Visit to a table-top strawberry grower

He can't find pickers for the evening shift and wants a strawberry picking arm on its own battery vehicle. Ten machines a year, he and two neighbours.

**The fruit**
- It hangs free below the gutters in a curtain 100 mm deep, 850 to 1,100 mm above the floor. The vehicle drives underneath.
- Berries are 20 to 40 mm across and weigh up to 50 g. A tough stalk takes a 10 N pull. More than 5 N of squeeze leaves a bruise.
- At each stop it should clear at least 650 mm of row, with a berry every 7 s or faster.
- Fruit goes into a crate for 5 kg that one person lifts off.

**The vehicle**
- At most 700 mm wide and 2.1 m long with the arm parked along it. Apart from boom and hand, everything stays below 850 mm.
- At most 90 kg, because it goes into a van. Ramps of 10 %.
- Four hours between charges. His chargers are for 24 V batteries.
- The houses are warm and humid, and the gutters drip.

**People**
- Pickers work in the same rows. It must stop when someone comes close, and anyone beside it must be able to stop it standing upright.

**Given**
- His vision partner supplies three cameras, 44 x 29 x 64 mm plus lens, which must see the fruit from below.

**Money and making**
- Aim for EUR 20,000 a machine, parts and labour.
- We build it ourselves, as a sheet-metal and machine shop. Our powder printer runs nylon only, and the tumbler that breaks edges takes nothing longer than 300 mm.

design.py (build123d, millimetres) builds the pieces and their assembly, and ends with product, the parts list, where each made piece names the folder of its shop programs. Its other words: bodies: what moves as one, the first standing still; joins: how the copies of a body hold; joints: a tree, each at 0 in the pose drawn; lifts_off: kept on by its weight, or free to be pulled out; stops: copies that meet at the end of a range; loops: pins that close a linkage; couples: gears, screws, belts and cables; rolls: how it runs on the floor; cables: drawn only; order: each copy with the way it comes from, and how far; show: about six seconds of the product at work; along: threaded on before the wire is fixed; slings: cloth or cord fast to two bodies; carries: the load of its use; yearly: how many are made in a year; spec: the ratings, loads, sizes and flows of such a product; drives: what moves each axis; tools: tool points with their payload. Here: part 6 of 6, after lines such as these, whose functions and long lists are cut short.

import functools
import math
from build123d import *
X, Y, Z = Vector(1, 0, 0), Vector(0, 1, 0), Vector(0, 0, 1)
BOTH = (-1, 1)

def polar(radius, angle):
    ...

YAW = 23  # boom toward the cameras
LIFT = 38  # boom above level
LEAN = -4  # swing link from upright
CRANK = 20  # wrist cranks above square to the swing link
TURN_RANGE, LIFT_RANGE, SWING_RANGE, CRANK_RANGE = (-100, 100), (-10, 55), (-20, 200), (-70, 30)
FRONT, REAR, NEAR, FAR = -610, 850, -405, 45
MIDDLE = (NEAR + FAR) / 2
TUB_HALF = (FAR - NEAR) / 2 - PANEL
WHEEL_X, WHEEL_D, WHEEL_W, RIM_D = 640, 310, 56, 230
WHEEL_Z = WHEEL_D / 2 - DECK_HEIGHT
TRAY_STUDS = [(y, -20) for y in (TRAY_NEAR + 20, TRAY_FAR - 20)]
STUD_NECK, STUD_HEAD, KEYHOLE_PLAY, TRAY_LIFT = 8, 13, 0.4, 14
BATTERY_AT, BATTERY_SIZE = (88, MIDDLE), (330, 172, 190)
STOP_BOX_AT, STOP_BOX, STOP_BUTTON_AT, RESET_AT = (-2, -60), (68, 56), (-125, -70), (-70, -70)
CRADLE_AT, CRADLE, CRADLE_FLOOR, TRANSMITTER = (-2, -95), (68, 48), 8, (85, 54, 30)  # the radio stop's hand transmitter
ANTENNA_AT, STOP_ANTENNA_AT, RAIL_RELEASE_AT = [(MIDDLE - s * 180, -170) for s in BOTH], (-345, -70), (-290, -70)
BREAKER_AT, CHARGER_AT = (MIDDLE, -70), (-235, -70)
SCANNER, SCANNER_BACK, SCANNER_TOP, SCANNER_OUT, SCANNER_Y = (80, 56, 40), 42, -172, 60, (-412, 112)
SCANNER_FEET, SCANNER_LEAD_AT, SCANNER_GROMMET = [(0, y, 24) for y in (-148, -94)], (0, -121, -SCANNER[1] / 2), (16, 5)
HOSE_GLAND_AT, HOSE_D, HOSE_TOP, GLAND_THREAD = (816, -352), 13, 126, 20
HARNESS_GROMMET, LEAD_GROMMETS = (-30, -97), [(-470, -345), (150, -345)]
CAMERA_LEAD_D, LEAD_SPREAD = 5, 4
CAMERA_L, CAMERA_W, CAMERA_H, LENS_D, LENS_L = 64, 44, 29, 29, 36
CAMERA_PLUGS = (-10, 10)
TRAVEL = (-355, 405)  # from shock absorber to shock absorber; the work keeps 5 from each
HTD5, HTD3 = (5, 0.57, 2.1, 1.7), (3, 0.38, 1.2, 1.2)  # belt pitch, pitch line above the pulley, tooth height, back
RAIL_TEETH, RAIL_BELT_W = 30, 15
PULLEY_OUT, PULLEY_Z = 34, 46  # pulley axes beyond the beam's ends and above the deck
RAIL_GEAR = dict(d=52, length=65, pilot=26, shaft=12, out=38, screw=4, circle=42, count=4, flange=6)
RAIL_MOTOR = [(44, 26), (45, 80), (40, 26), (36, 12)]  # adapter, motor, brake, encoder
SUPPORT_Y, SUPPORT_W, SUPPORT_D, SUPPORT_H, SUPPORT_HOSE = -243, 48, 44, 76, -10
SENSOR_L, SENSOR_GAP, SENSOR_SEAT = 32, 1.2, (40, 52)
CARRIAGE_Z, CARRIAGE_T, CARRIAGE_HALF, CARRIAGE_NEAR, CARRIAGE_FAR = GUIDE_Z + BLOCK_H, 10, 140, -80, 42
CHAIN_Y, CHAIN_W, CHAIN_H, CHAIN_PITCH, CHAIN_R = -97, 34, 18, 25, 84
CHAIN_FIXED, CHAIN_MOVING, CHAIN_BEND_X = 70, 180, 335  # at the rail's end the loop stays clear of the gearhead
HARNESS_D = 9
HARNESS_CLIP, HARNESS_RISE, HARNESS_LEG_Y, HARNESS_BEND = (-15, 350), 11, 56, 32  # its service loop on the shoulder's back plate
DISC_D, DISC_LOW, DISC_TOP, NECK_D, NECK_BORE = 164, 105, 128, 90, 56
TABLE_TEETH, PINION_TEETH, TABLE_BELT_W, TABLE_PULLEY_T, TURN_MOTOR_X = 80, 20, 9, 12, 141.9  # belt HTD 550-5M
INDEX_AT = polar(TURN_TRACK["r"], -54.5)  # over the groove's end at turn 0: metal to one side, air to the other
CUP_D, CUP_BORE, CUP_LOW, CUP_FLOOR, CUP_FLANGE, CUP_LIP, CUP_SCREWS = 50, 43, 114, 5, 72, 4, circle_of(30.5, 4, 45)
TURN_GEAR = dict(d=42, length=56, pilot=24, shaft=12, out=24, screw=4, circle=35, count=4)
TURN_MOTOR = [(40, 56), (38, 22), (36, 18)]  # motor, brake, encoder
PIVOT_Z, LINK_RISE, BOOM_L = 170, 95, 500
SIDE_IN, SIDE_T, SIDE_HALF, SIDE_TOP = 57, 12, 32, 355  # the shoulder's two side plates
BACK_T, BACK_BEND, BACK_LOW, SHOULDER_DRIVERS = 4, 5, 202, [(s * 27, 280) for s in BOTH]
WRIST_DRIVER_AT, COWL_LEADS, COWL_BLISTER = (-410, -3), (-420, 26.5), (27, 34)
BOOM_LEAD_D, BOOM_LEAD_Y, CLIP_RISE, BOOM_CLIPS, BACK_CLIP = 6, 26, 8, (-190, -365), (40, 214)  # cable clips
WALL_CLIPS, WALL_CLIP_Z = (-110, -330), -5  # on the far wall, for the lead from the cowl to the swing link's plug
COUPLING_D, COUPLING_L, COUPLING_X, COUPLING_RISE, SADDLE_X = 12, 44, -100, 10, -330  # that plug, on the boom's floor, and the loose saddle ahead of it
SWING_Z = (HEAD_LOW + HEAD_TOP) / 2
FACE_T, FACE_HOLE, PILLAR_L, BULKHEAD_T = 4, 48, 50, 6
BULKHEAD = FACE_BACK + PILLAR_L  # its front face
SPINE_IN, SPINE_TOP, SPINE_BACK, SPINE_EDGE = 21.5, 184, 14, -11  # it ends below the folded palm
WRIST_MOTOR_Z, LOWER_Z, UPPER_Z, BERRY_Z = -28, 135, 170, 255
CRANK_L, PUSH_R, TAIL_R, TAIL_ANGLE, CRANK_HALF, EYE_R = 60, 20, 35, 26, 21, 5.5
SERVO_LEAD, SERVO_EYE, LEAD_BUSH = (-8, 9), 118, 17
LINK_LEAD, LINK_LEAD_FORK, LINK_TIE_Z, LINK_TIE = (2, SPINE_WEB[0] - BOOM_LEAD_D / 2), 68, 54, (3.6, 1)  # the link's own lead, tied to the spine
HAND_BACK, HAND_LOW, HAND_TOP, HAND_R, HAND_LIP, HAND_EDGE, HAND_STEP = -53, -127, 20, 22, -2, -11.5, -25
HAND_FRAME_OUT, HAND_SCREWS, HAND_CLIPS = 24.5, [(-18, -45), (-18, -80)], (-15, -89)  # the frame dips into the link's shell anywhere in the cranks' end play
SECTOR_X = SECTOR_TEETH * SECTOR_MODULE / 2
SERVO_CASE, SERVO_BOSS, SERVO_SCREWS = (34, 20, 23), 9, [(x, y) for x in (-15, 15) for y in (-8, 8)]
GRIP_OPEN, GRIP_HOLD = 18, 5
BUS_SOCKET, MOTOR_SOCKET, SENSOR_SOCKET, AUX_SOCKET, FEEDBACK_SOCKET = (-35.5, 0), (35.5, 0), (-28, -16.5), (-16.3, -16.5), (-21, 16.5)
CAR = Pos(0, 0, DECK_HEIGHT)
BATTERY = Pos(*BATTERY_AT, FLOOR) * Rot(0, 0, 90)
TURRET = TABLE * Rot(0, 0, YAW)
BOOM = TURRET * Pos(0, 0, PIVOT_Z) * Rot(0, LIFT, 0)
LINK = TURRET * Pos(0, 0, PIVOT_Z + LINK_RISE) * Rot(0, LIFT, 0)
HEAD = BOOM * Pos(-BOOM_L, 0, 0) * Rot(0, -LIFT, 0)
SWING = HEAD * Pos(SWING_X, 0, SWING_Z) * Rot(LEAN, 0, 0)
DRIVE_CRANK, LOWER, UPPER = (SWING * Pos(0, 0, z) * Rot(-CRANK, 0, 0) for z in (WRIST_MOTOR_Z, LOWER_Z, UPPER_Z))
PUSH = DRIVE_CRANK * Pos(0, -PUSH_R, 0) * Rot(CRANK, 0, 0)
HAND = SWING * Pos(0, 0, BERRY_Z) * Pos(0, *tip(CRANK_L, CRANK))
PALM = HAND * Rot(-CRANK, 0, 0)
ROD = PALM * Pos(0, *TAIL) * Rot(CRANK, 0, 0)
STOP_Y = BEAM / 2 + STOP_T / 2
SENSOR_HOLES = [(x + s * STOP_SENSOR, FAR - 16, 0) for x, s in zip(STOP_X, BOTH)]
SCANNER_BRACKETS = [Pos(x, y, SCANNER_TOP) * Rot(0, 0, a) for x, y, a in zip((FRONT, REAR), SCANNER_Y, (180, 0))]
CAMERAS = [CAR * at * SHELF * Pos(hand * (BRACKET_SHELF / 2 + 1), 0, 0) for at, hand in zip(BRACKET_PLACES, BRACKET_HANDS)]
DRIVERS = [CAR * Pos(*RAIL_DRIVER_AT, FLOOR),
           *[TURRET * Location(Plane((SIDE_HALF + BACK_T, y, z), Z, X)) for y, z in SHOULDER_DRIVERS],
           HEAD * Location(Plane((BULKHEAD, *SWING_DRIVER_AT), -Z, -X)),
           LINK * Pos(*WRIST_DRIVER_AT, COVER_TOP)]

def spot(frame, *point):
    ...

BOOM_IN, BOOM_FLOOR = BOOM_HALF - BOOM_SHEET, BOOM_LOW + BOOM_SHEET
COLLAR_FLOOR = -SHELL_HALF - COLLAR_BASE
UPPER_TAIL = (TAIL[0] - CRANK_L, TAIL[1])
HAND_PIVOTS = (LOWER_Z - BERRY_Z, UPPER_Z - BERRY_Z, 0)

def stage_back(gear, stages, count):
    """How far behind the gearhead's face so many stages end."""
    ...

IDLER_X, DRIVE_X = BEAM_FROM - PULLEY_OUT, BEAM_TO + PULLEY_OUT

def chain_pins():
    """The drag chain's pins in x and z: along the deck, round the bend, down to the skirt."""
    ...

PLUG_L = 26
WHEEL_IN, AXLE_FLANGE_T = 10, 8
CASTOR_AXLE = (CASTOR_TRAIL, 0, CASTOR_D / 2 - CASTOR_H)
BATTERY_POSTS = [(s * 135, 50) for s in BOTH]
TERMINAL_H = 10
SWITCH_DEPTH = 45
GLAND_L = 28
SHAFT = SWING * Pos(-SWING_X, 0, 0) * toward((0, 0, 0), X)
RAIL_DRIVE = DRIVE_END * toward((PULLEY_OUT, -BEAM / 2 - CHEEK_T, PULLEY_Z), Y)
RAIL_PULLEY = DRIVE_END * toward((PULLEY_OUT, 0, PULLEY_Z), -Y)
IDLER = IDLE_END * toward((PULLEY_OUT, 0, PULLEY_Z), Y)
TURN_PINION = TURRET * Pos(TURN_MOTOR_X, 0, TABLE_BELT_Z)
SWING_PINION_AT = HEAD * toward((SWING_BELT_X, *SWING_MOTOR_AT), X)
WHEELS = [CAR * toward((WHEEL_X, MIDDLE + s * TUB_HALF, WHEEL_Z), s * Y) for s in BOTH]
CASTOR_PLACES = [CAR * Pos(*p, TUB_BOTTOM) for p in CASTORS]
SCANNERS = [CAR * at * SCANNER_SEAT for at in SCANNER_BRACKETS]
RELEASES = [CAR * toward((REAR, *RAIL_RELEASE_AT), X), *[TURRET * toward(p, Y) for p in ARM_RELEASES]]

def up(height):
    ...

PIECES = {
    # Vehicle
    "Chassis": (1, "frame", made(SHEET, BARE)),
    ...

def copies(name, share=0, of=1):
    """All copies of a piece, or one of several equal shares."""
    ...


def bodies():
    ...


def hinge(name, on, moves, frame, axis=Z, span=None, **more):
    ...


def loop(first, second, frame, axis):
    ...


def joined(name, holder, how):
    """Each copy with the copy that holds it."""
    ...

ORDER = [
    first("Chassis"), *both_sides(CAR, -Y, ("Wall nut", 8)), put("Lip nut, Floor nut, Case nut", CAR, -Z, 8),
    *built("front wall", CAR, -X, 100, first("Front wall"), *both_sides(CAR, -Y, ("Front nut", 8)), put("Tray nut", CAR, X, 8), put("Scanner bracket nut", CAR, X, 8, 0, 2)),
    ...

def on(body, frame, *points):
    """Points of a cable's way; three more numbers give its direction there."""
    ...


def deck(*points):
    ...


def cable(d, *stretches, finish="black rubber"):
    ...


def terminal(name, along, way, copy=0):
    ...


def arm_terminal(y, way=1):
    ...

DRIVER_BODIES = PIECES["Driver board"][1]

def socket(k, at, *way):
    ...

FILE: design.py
def camera_lead(k, n):
    """Data and trigger run outside, down through the deck to the computer."""
    (x, y), step = LEAD_GROMMETS[k // 2], BOTH[n] * LEAD_SPREAD
    x, y = x + step * (-1, 1, 1)[k], y + (-1, 1, -1)[k] * LEAD_SPREAD
    sweep = ([(x - 74 - step, -428 - step, 36), (x - 20, y - 36 - step, 34)], [(-252 + step, -452, 170), (-330 + step, -420, 74 - step), (x + 40, y - 6, 38 - step)], [(x - 24, -416 + step, 34), (x, y - 40, 32)])[k]
    below = [(x - 35, y + step, -44), (-60, -340 + step, -48), (-240, -260 + step, -90)] if k == 2 else [(x + 15 + 20 * k, -300, -80)]
    return cable(CAMERA_LEAD_D, on("frame", CAMERAS[k], (CAMERA_PLUGS[n], -CAMERA_L / 2 - PLUG_L, CAMERA_H / 2, 0, -1, 0)), deck(*sweep, (x, y, 3, 0, 0, -1), (x, y, -7, 0, 0, -1), *below),
                 terminal("Computer", (-70, -30, 40)[k] + 3 * step, -1))


def scanner_lead(k):
    """From the scanner's gland along the end wall and in through its grommet."""
    _, y, z = SCANNER_LEAD_AT
    return on("frame", SCANNERS[k], (-SCANNER_BACK - 10, 0, z, -1, 0, 0)) + on("frame", CAR * SCANNER_BRACKETS[k], (22, y + 24, z, 0, -1, 0), (2, y, z, -1, 0, 0), (-8, y, z, -1, 0, 0))


def back_clip(s):
    """Down through a clip on the back plate, and over the boom's root."""
    x, (y, z) = SIDE_HALF + BACK_T + CLIP_RISE, BACK_CLIP
    return on("turret", TURRET, (x + 22, s * y, z + 22, -1, 0, 0), (x, s * y, z + 3, 0, 0, -1), (x, s * y, z - 6, 0, 0, -1), (25, s * 35, 189, -1, -0.35 * s, 0), (0, s * 28, 197))


def boom_way(s, end):
    """A bow, which flattens as the boom sinks, then through the clips on the boom's floor."""
    return [(-44, s * BOOM_LEAD_Y, 13, -1, 0, 0), (-112, s * BOOM_LEAD_Y, 44, -1, 0, 0), *[(x, s * BOOM_LEAD_Y, BOOM_FLOOR + CLIP_RISE, -1, 0, 0) for x in (BOOM_CLIPS[0] + 5, end)]]


def harness_loop():
    """From the turntable's bore up beside the drivers, through its clip above them, and down to the fuse block."""
    x, (y, z), leg, r = SIDE_HALF + BACK_T + HARNESS_RISE, HARNESS_CLIP, HARNESS_LEG_Y, HARNESS_BEND
    return on("turret", TURRET, (6, 0, 124), (24, 8, 147), (43, 41, 172), (x, leg, 215, 0, 0, 1), (x, leg, z - r, 0, 0, 1), (x, leg - r, z, 0, -1, 0), (x, y - 5, z, 0, -1, 0),
              (x + r, y - 5 - r, z - 8, 1, 0, -0.5), (106, -46, 298), (105, -23, 235)) + arm_terminal(0, -1)


MINUS, PLUS = ((*spot(BATTERY, *p, BATTERY_SIZE[2] + TERMINAL_H), 0, 0, 1) for p in BATTERY_POSTS)
SWITCH_BACK = REAR - SWITCH_DEPTH
CHAIN_WAY = [(x, CHAIN_Y, z) for x, z in chain_pins()[::2]]
BRANCHES = [(LINK_LEAD[0] + x, LINK_LEAD[1] + y, LINK_LEAD_FORK, 0, 0, 1) for x, y in (polar(1.5, a) for a in (110, 175, 250, 0))]
COUPLING_Z = BOOM_FLOOR + COUPLING_RISE
FLAT_LEAD = [(y, WRIST_MOTOR_Z + z) for y, z in (polar(13, 22), polar(13, 56))]
THROUGH_SHAFT = [(-20, 0, SWING_Z, -1, 0, 0), (-60, 0, SWING_Z, -1, 0, 0)]

# Supply rails
#   Battery 24 V, with its 60 A fuse -> main switch with 50 A breaker (10 mm2) -> fuse block, once directly (logic) and once through both contactors in series (drives).
#     The precharge relay bridges the second contactor by 10 ohm, and closes it after 0.5 s: 3.5 mF and an idle draw of 0.15 A then stand at 94% of the battery's voltage.
#   Logic, which the stop leaves on: 7.5 A fuse -> converter, 12 V 8 A: computer 3.3 A, cameras 0.8 A by their data leads; 3 A fuse -> 24 V for the five drivers' logic and switches, 0.6 A;
#     2 A fuse -> safety relay, coils, scanners and radio stop.
#   Drives, 24 V: 30 A fuse -> wheel controller, 2 x 15 A (4 mm2); 10 A fuse -> rail driver (two cores of 0.75 mm2 a pole, one to each Micro-Fit contact);
#     15 A fuse -> harness (2 x 2.5 mm2) -> arm fuse block, about 8 A, and 20 A for the moment that all four axes peak. From there each driver has one lead and one fuse:
#     shoulder 10 A and turntable 7.5 A (two cores of 0.75 mm2 a pole), swing 5 A and wrist 3 A (one of 0.75 mm2).
#     The chopper lies behind the contactors: when they open it holds the drives at 31 V, and takes up to 640 W against the 550 W of all axes and wheels braking at once.
#   Brake release, 24 V: 3 A fuse -> two contacts of the safety relay -> a core in each feed, so no coasting motor keeps the brakes lifted.
#     While a release button is held, it changes its brake over to the logic's 24 V: rail, turntable or shoulder can then be moved by hand with the drives off, and the shorted motor
#     lets the boom down slowly. The wheels' brakes have hand levers, which need no current.
#   Each feed also carries the logic's 24 V and CAN, 500 kbit/s. The bus ends at the rail's and the wrist's driver, whose terminators are closed; no stub is over 1 m.
#   Charging, 29 V 10 A from a charger outside: socket -> 15 A fuse -> main switch -> battery.
#   On each driver: 5 V 1 A from the logic for encoders and Hall sensors; 12 V 1 A from the drive rail for the grip servo; resettable fuses for switch and brake leads.
# Who reaches what
#   Rail driver: rail motor, brake and encoder by the hose; both limit switches by their own leads. Past a switch it allows no speed that it can't brake by the rail's end.
#   Turntable driver: its motor, brake and encoder, the index switch. Shoulder driver: its motor, brake (0.4 A) and encoder, the boom encoder.
#   Swing driver: swing motor, ring reader. Wrist driver: wrist motor, wrist encoder and grip servo, by one cable of 16 x 0.14 mm2 to the link's plug at the boom's root.
#     From there the link's own lead, a robot cable for 180 degrees a metre each way, twists freely over 640 up to its tie: 172 degrees a metre at the ends of the swing.
#   Wheel controller: both hub motors with their Hall sensors and brakes. Computer: both antennas.
#   Both stop buttons, the radio stop and both scanners, two channels each -> safety relay -> both contactors and the brake release: all drives lose their supply, and rail, turntable, shoulder
#     and wheels are braked. The drivers, which see the release fall, short the swing and wrist motors. Only the reset button, with both mirror contacts closed, starts them again.
CABLES = [
    cable(7, deck(PLUS, (68, -54, -42, 1, -0.3, 0), (200, -90, -47), (500, -145, -52), (720, MIDDLE, -70), (SWITCH_BACK, *BREAKER_AT, 1, 0, 0)), finish="red rubber"),
    cable(7, deck((SWITCH_BACK, MIDDLE - 6, -74, -1, 0, 0), (660, -250, -55), (300, -268, -50), (20, -268, -55), (-70, -266, -100)), terminal("Contactor", 20, -1), finish="red rubber"),
    cable(5, terminal("Contactor", 11, 1), deck((-92, -226, -158)), terminal("Fuse block", 34, -1), finish="red rubber"),
    cable(7, terminal("Contactor", -2, 1), deck((-158, -278, -150)), terminal("Contactor", 20, -1, 1), finish="red rubber"),
    cable(7, terminal("Contactor", -2, 1, 1), deck((-165, -238, -125)), terminal("Fuse block", 19, -1), finish="red rubber"),
    cable(4, terminal("Contactor", 9, 1, 1), deck((-222, -324, -165)), terminal("Precharge relay", 8, -1)),
    cable(7, deck(MINUS, (5, -303, -38), (-38, -250, -85), (-64, -196, -165)), terminal("Fuse block", 42, -1)),
    cable(5, terminal("Fuse block", 27, 1), deck((-82, -125, -180)), terminal("Converter", 35, -1)),
    cable(5, terminal("Converter", -35, 1), deck((-205, -125, -150)), terminal("Computer", 95, -1)),
    cable(5, terminal("Computer", 78, 1), deck((-220, -185, -135)), terminal("Fuse block", -33, -1)),
    cable(3, deck((FRONT + 14, *ANTENNA_AT[0], 1, 0, 0), (-500, -80, -150)), terminal("Computer", -98, -1)),
    cable(3, deck((REAR - 14, *ANTENNA_AT[1], -1, 0, 0), (600, -380, -150), (-100, -384, -150, -1, 0, 0), (-275, -290, -135)), terminal("Computer", 66, -1)),
    cable(9, terminal("Fuse block", 9, 1), deck((-75, -170, -110), (0, -162, -55), (180, -162, -55), (400, -170, -120), (560, -178, -165)), terminal("Wheel controller", -45, -1)),
    cable(8, terminal("Fuse block", -2, 1), deck((-85, -188, -100), (0, -195, -55), (180, -205, -55), (500, -245, -140), (695, -255, -190)), socket(0, BUS_SOCKET, 0, 0, -1)),

    cable(6, deck((SWITCH_BACK, *CHARGER_AT, -1, 0, 0), (640, -238, -90), (300, -235, -62), (10, -228, -52), (-98, -200, -90)), terminal("Fuse block", -12, -1)),
    *[cable(7, terminal("Wheel controller", 15 * s, 1), deck((WHEEL_X, MIDDLE + s * 70, -180), (WHEEL_X, MIDDLE + s * TUB_HALF, WHEEL_Z, 0, s, 0))) for s in BOTH],
    cable(7, terminal("Fuse block", 14, 1), deck((-150, -120, -135), (-260, -65, -160)), terminal("Brake chopper", 40, -1)),
    # The stop circuit
    cable(6, terminal("Fuse block", -41, 1), deck((-175, -215, -110), (-160, -300, -100)), terminal("Safety relay", -14, -1)),
    cable(4, terminal("Safety relay", -4, 1), deck((-122, -305, -135)), terminal("Contactor", -20, -1)),
    cable(4, terminal("Safety relay", -22, 1), deck((-190, -318, -128)), terminal("Contactor", -20, -1, 1)),
    cable(4, terminal("Safety relay", -42, 1), deck((-200, -352, -145)), terminal("Precharge relay", -10, -1)),
    cable(5, deck((FRONT + 10, *STOP_BOX_AT, 1, 0, 0), (-480, -40, -80), (-330, -270, -110), (-200, -335, -105)), terminal("Safety relay", -29, -1)),
    cable(5, scanner_lead(0), deck((-520, -305, -175), (-340, -345, -130), (-200, -345, -118)), terminal("Safety relay", -36, -1)),
    *[cable(5, start, deck((690, -150 - step, -115 - step), (500, -330 - step, -115), (250, -360 - step, -75), (20, -360 - step, -65), (-55 - step, -348, -100)), terminal("Safety relay", 40 - step, -1))
      for start, step in ((deck((SWITCH_BACK, *RESET_AT, -1, 0, 0)), 0), (deck((SWITCH_BACK, *STOP_BUTTON_AT, -1, 0, 0)), 8), (scanner_lead(1), 16))],
    cable(5, terminal("Stop receiver", 38, 1), deck((-260, -330, -140), (-160, -328, -110)), terminal("Safety relay", 8, -1)),
    cable(3, deck((REAR - 14, *STOP_ANTENNA_AT, -1, 0, 0), (780, -335, -80), (600, -384, -135, -1, 0, 0), (-200, -388, -138, -1, 0, 0), (-325, -362, -160)), terminal("Stop receiver", 10, -1)),
    cable(4, deck((REAR - 10, *CRADLE_AT, -1, 0, 0), (600, 12, -150), (0, 12, -150, -1, 0, 0), (-300, -90, -120), (-385, -295, -160)), terminal("Stop receiver", -30, -1)),
    # Brake release buttons
    cable(3, socket(0, FEEDBACK_SOCKET, 0, 0, 1), deck((755, -280, -120), (SWITCH_BACK, *RAIL_RELEASE_AT, 1, 0, 0))),
    *[cable(3, socket(k, FEEDBACK_SOCKET, 0, 0, 1), on("turret", RELEASES[k], (0, 0, -SWITCH_DEPTH, 0, 0, 1))) for k in (1, 2)],
    # A motor's lead branches to the feedback socket for its Hall sensors, encoder and brake, and the wrist's also for its encoder and the servo
    *[cable(3, socket(k, at, 0, 0, 1), on(DRIVER_BODIES[k], DRIVERS[k], (-4, at[1] / 3, 29), (25, 0, 29, 1, 0, 0)), socket(k, MOTOR_SOCKET, 0, 0, -1))
      for k, at in [(k, FEEDBACK_SOCKET) for k in (0, 2, 3, 4)] + [(4, SENSOR_SOCKET), (4, AUX_SOCKET)]],
    # Rail drive
    cable(HOSE_D, deck(*[(DRIVE_X, SUPPORT_Y + SUPPORT_HOSE, SUPPORT_H + s * 8, 0, 0, 1) for s in BOTH], (756, -289, HOSE_TOP, 1, -1.1, 0), (*HOSE_GLAND_AT, GLAND_L + 2, 0, 0, -1), (*HOSE_GLAND_AT, -10, 0, 0, -1)), finish="black plastic"),
    cable(7, deck((DRIVE_X, spot(RAIL_DRIVE, 0, 0, -stage_back(RAIL_GEAR, RAIL_MOTOR, 4))[1], PULLEY_Z, 0, -1, 0), (DRIVE_X, SUPPORT_Y + SUPPORT_HOSE, SUPPORT_H - 8, 0, 0, 1))),
    cable(7, deck((*HOSE_GLAND_AT, -10, 0, 0, -1), (814, -352, -170, 0, 0, -1), (812, -322, -200, 0, 1, 0), (808, -285, -194, 0, 1, 0), (806, -255, -225, 0, 0, -1)), socket(0, MOTOR_SOCKET, 0, 0, -1)),
    *[cable(3, deck((x, STOP_Y, CARRIAGE_Z - SENSOR_GAP - SENSOR_L, 0, 0, -1), (x, y, 3, 0, 0, -1), (x, y, -10, 0, 0, -1), (x + 50, 10, -60, 1, 0, 0), (620, 10, -60, 1, 0, 0), (715, -80, -140), (745, -200, -170)), socket(0, at, 0, 0, -1))
      for (x, y, _), at in zip(SENSOR_HOLES, (SENSOR_SOCKET, AUX_SOCKET))],
    *[camera_lead(k, n) for k in range(3) for n in range(2)],
    # The harness: a drip loop over a drain, then through the deck, the drag chain, the carriage and the turntable's bore; it twists freely from the chain's tie comb to its clip in the shoulder
    cable(HARNESS_D, terminal("Fuse block", -23, 1),
          deck((-100, -150, -165), (-32, -152, -195), (-24, -125, -235, 0, 1, 0), (*HARNESS_GROMMET, -200, 0, 0, 1), (*HARNESS_GROMMET, 3, 0, 0, 1), (-3, CHAIN_Y, 30, 1, 0, 0), (45, CHAIN_Y, CHAIN_H / 2 + 1, 1, 0, 0), *CHAIN_WAY[:8]),
          on("carriage", CAR, *CHAIN_WAY[8:], (CHAIN_MOVING, CHAIN_Y, 84, -1, 0, -0.4), (156, CHAIN_Y, 80.6, -1, 0, -0.1), (128, CHAIN_Y, 70), (96, -93, 54), (58, -73, 50), (29, -48, 57), (12, -34, 72), (2, -23, 100)),
          harness_loop()),
    # Shoulder
    *[cable(7, arm_terminal(s * 9), on("turret", TURRET, (78, s * 16, 215)), socket(k, BUS_SOCKET, 0, 0, -1)) for k, s in zip((1, 2), BOTH)],
    *[cable(d, socket(1, at, 0, 0.3, 1), on("turret", TURRET, *way, (39, -74, z + 14), (34, -100, z), (29.5, -129, z), (25.7, -141, z), (24.4, -156, z, 0, -1, 0), (24.4, 14 - end, z, 0, -1, 0), (r, -end, z)))
      for d, at, way, z, end, r in ((6, MOTOR_SOCKET, [(72, -55, 295), (52, -66, 230)], PIVOT_Z + 3, 218, 21), (5, FEEDBACK_SOCKET, [(70, -56, 245), (58, -62, 205)], PIVOT_Z - 3, 256, 18))],
    cable(7, socket(2, MOTOR_SOCKET, 0, 0, 1), on("turret", TURRET, (85, 15, 295), (TURN_MOTOR_X - TURN_MOTOR[-1][0] / 2, 0, CUP_LOW + CUP_FLOOR + stage_back(TURN_GEAR, TURN_MOTOR, 2) + 8, 1, 0, 0))),
    cable(3, on("turret", TURRET, (*INDEX_AT, DISC_TOP + SENSOR_GAP + SENSOR_L, 0, 0, 1), (56, -30, 190), (62, 35, 200), (72, 46, 235)), socket(2, SENSOR_SOCKET, 0, 0, -1)),
    cable(3, on("turret", TURRET, (0, 75.8, PIVOT_Z + 17, 0, 0, 1), (16, 75.5, 215), (46, 72, 232), (82, 25, 262)), socket(1, SENSOR_SOCKET, 0, 0, -1)),
    # Along the boom
    cable(BOOM_LEAD_D, arm_terminal(-23), back_clip(-1), on("boom", BOOM, *boom_way(-1, -400), (-465, -24, 8)),
          on("head", HEAD, (-5, -23, 48), (-26, -19, 77), (-48, -6, 90), (BULKHEAD + 3, -3, 92, -1, 0, 0), (-88, -16, 93), (-96, -40, 82)), socket(3, BUS_SOCKET, 0, 0, -1)),
    cable(BOOM_LEAD_D, arm_terminal(23), back_clip(1), on("boom", BOOM, *boom_way(1, -380)),
          on("link", LINK, (-395, 26, -66), (COWL_LEADS[0] + 3.2, COWL_LEADS[1], 5, 0, 0, 1), (COWL_LEADS[0] + 3.2, COWL_LEADS[1], 22, 0, 0, 1), (-428, 10, 54)), socket(4, BUS_SOCKET, 0, 0, -1)),
    # Head
    cable(5, socket(3, MOTOR_SOCKET, 0, 0, 1), on("head", HEAD, (-98, -32, -3), (-102, -2, -9), (-103, 22, 7))),
    cable(3, on("head", HEAD, (-35, 20, 66.5, -0.3, 0, 1), (-46, 12, 85), (BULKHEAD + 3, 4, 92, -1, 0, 0), (-92, -8, 86), (-100, -40, 62)), socket(3, SENSOR_SOCKET, 0, 0, -1)),
    # From the cowl back along the boom's far wall to the link's plug
    cable(BOOM_LEAD_D, socket(4, MOTOR_SOCKET, 0, 0, 1), on("link", LINK, (-376, -3, 46), (-402, 6, 66), (COWL_LEADS[0] - 3.2, COWL_LEADS[1], 22, 0, 0, -1), (COWL_LEADS[0] - 3.2, COWL_LEADS[1], 8, 0, 0, -1), (-404, 34, -62)),
          on("boom", BOOM, *[(x, BOOM_IN - CLIP_RISE, WALL_CLIP_Z, 1, 0, 0) for x in (-380, COUPLING_X + COUPLING_L)], *[(COUPLING_X + COUPLING_L + x, 18 + y, -7.5 + y / 7) for x, y in (polar(18, a) for a in (45, 0, -45))],
             (COUPLING_X + COUPLING_L, 0, COUPLING_Z, -1, 0, 0))),
    # The link's lead, through the saddle and the swing shaft; it forks to the wrist motor (a flat lead, 1 x 9, of which the two outer cores are drawn), its encoder and the grip servo
    cable(BOOM_LEAD_D, on("boom", BOOM, *[(x, 0, COUPLING_Z, -1, 0, 0) for x in (COUPLING_X, SADDLE_X - 10)], (-435, 0, 2)),
          on("head", HEAD, (22, 0, 18), *THROUGH_SHAFT), on("swing", SWING, (26, 0, 0, -1, 0, 0), *[(*LINK_LEAD, z, 0, 0, 1) for z in (26, LINK_LEAD_FORK)])),
    *[cable(1, on("swing", SWING, outlet, (-7, y, 78), (-15, y, 60, 0, 0, -1), (-15, y, -10, 0, 0, -1), (-22, *edge, -1, 0, 0), (-86, *edge, -1, 0, 0))) for outlet, y, edge in zip(BRANCHES, (11, 7.5), FLAT_LEAD)],
    cable(2, on("swing", SWING, BRANCHES[2], (-9, 3, 82), (-19, 3, 60, 0, 0, -1), (-19, 3, -10, 0, 0, -1), (-SPINE_IN, 2, WRIST_MOTOR_Z + 8.5))),
    cable(3, on("swing", SWING, BRANCHES[3], (*SERVO_LEAD, SERVO_EYE - 6, 0, 0, 1), (*SERVO_LEAD, SERVO_EYE + 8, 0, 0, 1), (-8, 2, 149)),
          on("hand", HAND, (-8, 2, -103), (-7, -28, -106), *[(-3.8, HAND_BACK + 5.5, z, 0, 0, 1) for z in (HAND_CLIPS[1] - 4, HAND_CLIPS[0] + 4)], (-7, -45, 20)),
          on("palm", PALM, (-SECTOR_X, -33, 27), (-SECTOR_X, -SERVO_CASE[1] / 2, 22, 0, 1, 0))),
]

# One berry: seconds, then roll, rail, turn, shoulder, swing, wrist, grip
OVER = 180 - LEAN
PICK = [(1.2, -150, 60, -14, -14, 0, -90, GRIP_OPEN),  # under the berry, fingers open and upright
        (0.7, -150, 60, -14, 4, 0, -90, GRIP_OPEN),
        (0.3, -150, 60, -14, 4, 0, -90, GRIP_HOLD),  # the servo closes until its current says 4 N a finger
        (0.6, -150, 60, -14, 4, 0, 0, GRIP_HOLD),  # the stalk snaps
        (0.7, -150, -140, -8, -4, 0, 0, GRIP_HOLD),
        (1.0, -150, -200, -3, -16, OVER, -90, GRIP_HOLD),
        (0.5, -150, -200, -3, -41, OVER, -90, GRIP_HOLD),
        (0.3, -150, -200, -3, -41, OVER, -90, GRIP_OPEN),  # into the tray
        (0.5, -150, -200, -3, -8, OVER, -90, GRIP_OPEN),
        (1.2, 0, 0, 0, 0, 0, 0, 0)]

# Piece, and the piece that holds it
JOINS = {
    "press": [("Neck dowel", "Turntable foot"), ("Side plate dowel", "Shoulder base"), ("Turn stop pin", "Shoulder base"), ("Swing stop pin", "Swing shaft"), ("Root dowel", "Boom root"),
              ("Crank pin", "Drive crank"), ("Crank journal", "Drive crank"), ("Crank bearing inner ring", "Crank journal"), ("Crank bearing outer ring", "Link spine"), ("Wrist encoder hub", "Wrist gear shaft"),
              ("Shoulder bearing outer ring", "Side plate"), ("Shoulder bearing inner ring", "Stub shaft"), ("Head bearing inner ring", "Head axle"),
              ("Swing bearing outer ring", "Swing barrel"), ("V-ring", "Swing shaft"),
              ("Shoulder bush", "Level link"), ("Head bush", "Level link"), ("Tube plug", "Level link"),
              # Self-clinching nuts and standoffs: the sheet flows into their undercut
              ("Wall nut", "Chassis"), ("Lip nut", "Chassis"), ("Floor nut", "Chassis"), ("Case nut", "Chassis"), ("Front nut", "Front wall"), ("Tray nut", "Front wall"), ("Rear nut", "Rear wall"),
              ("Hatch nut", "Rear wall"), ("Deck nut", "Deck"), ("Small deck nut", "Deck"), ("Post nut", "Camera post"), ("Skirt nut", "Skirt"), ("Cowl standoff", "Boom cover"), ("Cowl nut", "Boom cover"),
              # Knurled hinge pins in nylon
              ("Spine pin", "Link spine"), ("Push pin", "Lower crank"), ("Tail pin", "Upper crank"), ("Hand pin", "Hand frame"), ("Palm pivot pin", "Hand frame"), ("Rod pin", "Palm"), ("Sector pin", "Palm"),
              # Knurled inserts, which are melted in and not pressed cold
              ("Guard insert", "Pulley guard"), ("Idler floor insert", "Idler floor"), ("Turn guard insert", "Turn guard"), ("Portal insert", "Portal"), ("Head cover insert", "Head cover"),
              ("Spine insert", "Link spine"), ("Collar insert", "Link spine"), ("Hand insert", "Hand frame")],
    "snap": [("Harness grommet", "Deck"), ("Lead grommet", "Deck"), ("Sensor grommet", "Chassis"), ("Head grommet", "Bulkhead"), ("Cowl grommet", "Boom cover"),
             ("Circlip", "Swing shaft"), ("Wrist motor can", "Collar"), ("Pin cover", "Link shell"), ("Cushion", "Finger")],
    "glue": [("Idler sleeve", "Idler axle"), ("Bumper", "Shoulder base"), ("Back clip", "Back plate"), ("Harness clip", "Back plate"), ("Boom clip", "Boom"), ("Hood tail", "Hood"), ("Motor sleeve", "Motor pod"), ("Sleeve cap", "Motor sleeve"), ("Pole ring", "Swing shaft"),
             ("Turn stop pad", "Turntable disc"), ("Swing stop pad", "Face plate"), ("Wrist encoder", "Link spine"), ("Boom wall clip", "Boom"), ("Boom saddle", "Boom"), ("Plug clip", "Boom"), ("Strap pad", "Battery strap")],
    "crimp": [("Rivet nut", "Level link")],
    "tie": [("Link tie", "Link spine")],
    "rests": [("Calibration plate", "Deck"), ("Stop transmitter", "Transmitter cradle")],
}

product = {
    "name": "Strawberry picking arm on a rail, with its vehicle",
    "yearly": 10,
    "pieces": {name: piece if "bought" in piece else {"folder": name.lower().replace(" ", "_"), **piece} for name, (_, _, piece) in PIECES.items()},
    "bodies": bodies(),
    "joins": [join for how, pairs in JOINS.items() for name, holder in pairs for join in joined(name, holder, how)] + [
        ["Boom encoder magnet-1", "Stub shaft-2", "glue"], *[[clip, pin, "snap"] for k, pin in enumerate(("Shoulder pin-1", "Head pin-1")) for clip in copies("Pin clip", k, 2)],
        ["Head bearing outer ring-1", "Near fork-1", "press"], ["Head bearing outer ring-2", "Far fork-1", "press"], ["Deck seal-1", "Front wall-1", "glue"], ["Deck seal-2", "Rear wall-1", "glue"],
        ["Swing bearing inner ring-1", "Swing shaft-1", "press"], *[["Link plug-1", clip, "snap"] for clip in copies("Plug clip")],
        *[[piece, wall, how] for k, wall in enumerate(("Front wall-1", "Rear wall-1")) for name, how in (("Scanner bracket nut", "press"), ("Scanner grommet", "snap")) for piece in copies(name, k, 2)],
        *[[insert, lever, "press"] for k, lever in enumerate(("Driven sector-1", "Idle sector-1")) for insert in copies("Finger insert", k, 2)]],
    # Each range is that of its axis alone; the controller keeps the boom and hand clear of the drag chain, the cameras, their post and the deck.
    "joints": [
        {"name": "rail", "type": "slide", "on": "frame", "moves": "carriage", "at": list(spot(CAR, 0, 0, CARRIAGE_Z)), "axis": [1, 0, 0], "range": list(TRAVEL)},
        {"name": "tray", "type": "slide", "on": "frame", "moves": "tray", "at": list(spot(CAR, FRONT, *TRAY_STUDS[0])), "axis": [0, 0, 1], "range": [0, TRAY_LIFT / 2], "lifts_off": True},  # higher up, the studs stand free in the keyholes' eyes
        hinge("rail pulley", "frame", "rail pulley", RAIL_PULLEY, -Z), hinge("idler", "frame", "idler", IDLER, -Z),
        hinge("turn", "carriage", "turret", TURRET * up(DISC_TOP), Z, [a - YAW for a in TURN_RANGE]), hinge("turn pinion", "turret", "turn pinion", TURN_PINION),
        hinge("shoulder", "turret", "boom", BOOM, Y, [a - LIFT for a in LIFT_RANGE]), hinge("link", "turret", "link", LINK, Y), hinge("head", "boom", "head", HEAD, Y),
        hinge("swing", "head", "swing", SHAFT * up(BULKHEAD - PILLAR_L / 2), Z, [a - LEAN for a in SWING_RANGE]), hinge("swing pinion", "head", "swing pinion", SWING_PINION_AT),
        hinge("wrist", "swing", "drive crank", DRIVE_CRANK * Pos(COLLAR_FLOOR, 0, 0), -X, [a - CRANK for a in CRANK_RANGE]), hinge("push bar", "drive crank", "push bar", PUSH, X),
        hinge("lower crank", "swing", "lower crank", LOWER, X), hinge("upper crank", "swing", "upper crank", UPPER, X), hinge("hand", "lower crank", "hand", HAND * up(HAND_PIVOTS[0]), X),
        hinge("palm", "hand", "palm", PALM, X), hinge("tail rod", "palm", "tail rod", ROD, X),
        hinge("grip", "palm", "driven finger", PALM * Pos(-SECTOR_X, 0, 0), Z, (0, GRIP_OPEN)), hinge("idle finger", "palm", "idle finger", PALM * Pos(SECTOR_X, 0, 0)),
        *[joint for k, hand in enumerate(("near", "far")) for joint in (
            hinge(f"{hand} wheel", "frame", f"{hand} wheel", WHEELS[k] * up(WHEEL_IN + WHEEL_W / 2), BOTH[k] * Z), hinge(f"{hand} castor", "frame", f"{hand} castor", CASTOR_PLACES[k] * up(-10)),
            hinge(f"{hand} castor wheel", f"{hand} castor", f"{hand} castor wheel", CASTOR_PLACES[k] * Pos(*CASTOR_AXLE), Y))]],
    "stops": [{"joint": "rail", "at": at, "between": ["Carriage-1", absorber]} for at, absorber in zip(TRAVEL, copies("Shock absorber"))] + [{"joint": "tray", "at": 0, "between": ["Tray-1", "Tray stud-1"]}],
    "loops": [loop("link", "head", HEAD * up(LINK_RISE), Y), loop("push bar", "lower crank", LOWER * Pos(0, -PUSH_R, 0), X),
              loop("upper crank", "hand", HAND * up(HAND_PIVOTS[1]), X), loop("tail rod", "upper crank", UPPER * Pos(0, *UPPER_TAIL), X)],
    # The rail belt pulls a slide, which is listed like a second pulley
    "couples": [{"follows": "rail pulley", "drive": "rail", "ratio": 360 / (RAIL_TEETH * HTD5[0]), "between": ["Rail pulley-1", "Carriage-1"], "belt": "Rail belt-1"},
                {"follows": "idler", "drive": "rail pulley", "between": ["Idler wheel-1", "Rail pulley-1"], "belt": "Rail belt-1"},
                {"follows": "turn pinion", "drive": "turn", "ratio": -TABLE_TEETH / PINION_TEETH, "between": ["Turn pinion-1", "Turntable pulley-1"], "belt": "Turn belt-1"},
                {"follows": "swing pinion", "drive": "swing", "between": ["Swing pinion-1", "Swing pulley-1"], "belt": "Swing belt-1"},
                {"follows": "idle finger", "drive": "grip", "ratio": -1, "between": ["Idle sector-1", "Driven sector-1"]}],
    "slings": [["Drag chain-1", "frame", "carriage"]],  # it rolls on its links and does not hang
    "rolls": {"along": [1, 0, 0], "wheels": [[f"{hand} {wheel}", f"{piece}-{k + 1}"] for k, hand in enumerate(("near", "far")) for wheel, piece in (("wheel", "Tyre"), ("castor wheel", "Castor wheel"))]},
    "drives": [{"joint": "rail", "by": ["Rail gearhead-1", "Rail gear shaft-1"], "rated": 70, "peak": 100, "speed": 1000, "brake": True},
               {"joint": "turn", "by": ["Turn gearhead-1", "Turn gear shaft-1"], "rated": 10, "peak": 15, "speed": 120, "brake": True},
               {"joint": "shoulder", "by": ["Shoulder gearhead-1", "Shoulder gear shaft-1"], "rated": 30, "peak": 35, "speed": 90, "brake": True},
               {"joint": "swing", "by": ["Swing gearhead-1", "Swing gear shaft-1"], "rated": 3.5, "peak": 5, "speed": 360},
               {"joint": "wrist", "by": ["Wrist gearhead-1", "Wrist gear shaft-1"], "rated": 0.8, "peak": 1, "speed": 180},
               {"joint": "grip", "by": ["Grip servo-1", "Grip servo output-1"], "rated": 0.45, "peak": 0.9, "speed": 300},  # at its current limit of 1 A
               *[{"joint": f"{hand} wheel", "by": [f"Hub motor stator-{k + 1}", f"Hub motor rotor-{k + 1}"], "rated": 12, "peak": 25, "speed": 370, "brake": True} for k, hand in enumerate(("near", "far"))]],
    "tools": [{"on": "Palm-1", "at": list(spot(PALM, 0, CRANK_L, 0)), "payload_kg": 0.05}],
    "carries": [{"on": ["Tray-1"], "newtons": 50}],  # 5 kg of berries
    "cables": CABLES,
    "order": ORDER,
    "show": [{"move": dict(zip(("roll", "rail", "turn", "shoulder", "swing", "wrist", "grip"), pose)), "seconds": seconds} for seconds, *pose in PICK],
    "spec": {"grams": 70000, "volts": 24, "loads": [{"on": "Finger-1", "newtons": 10, "way": [0, 1, 0], "at": list(spot(PALM, 0, CRANK_L, 0))}]},  # the pull on a tough stalk
}
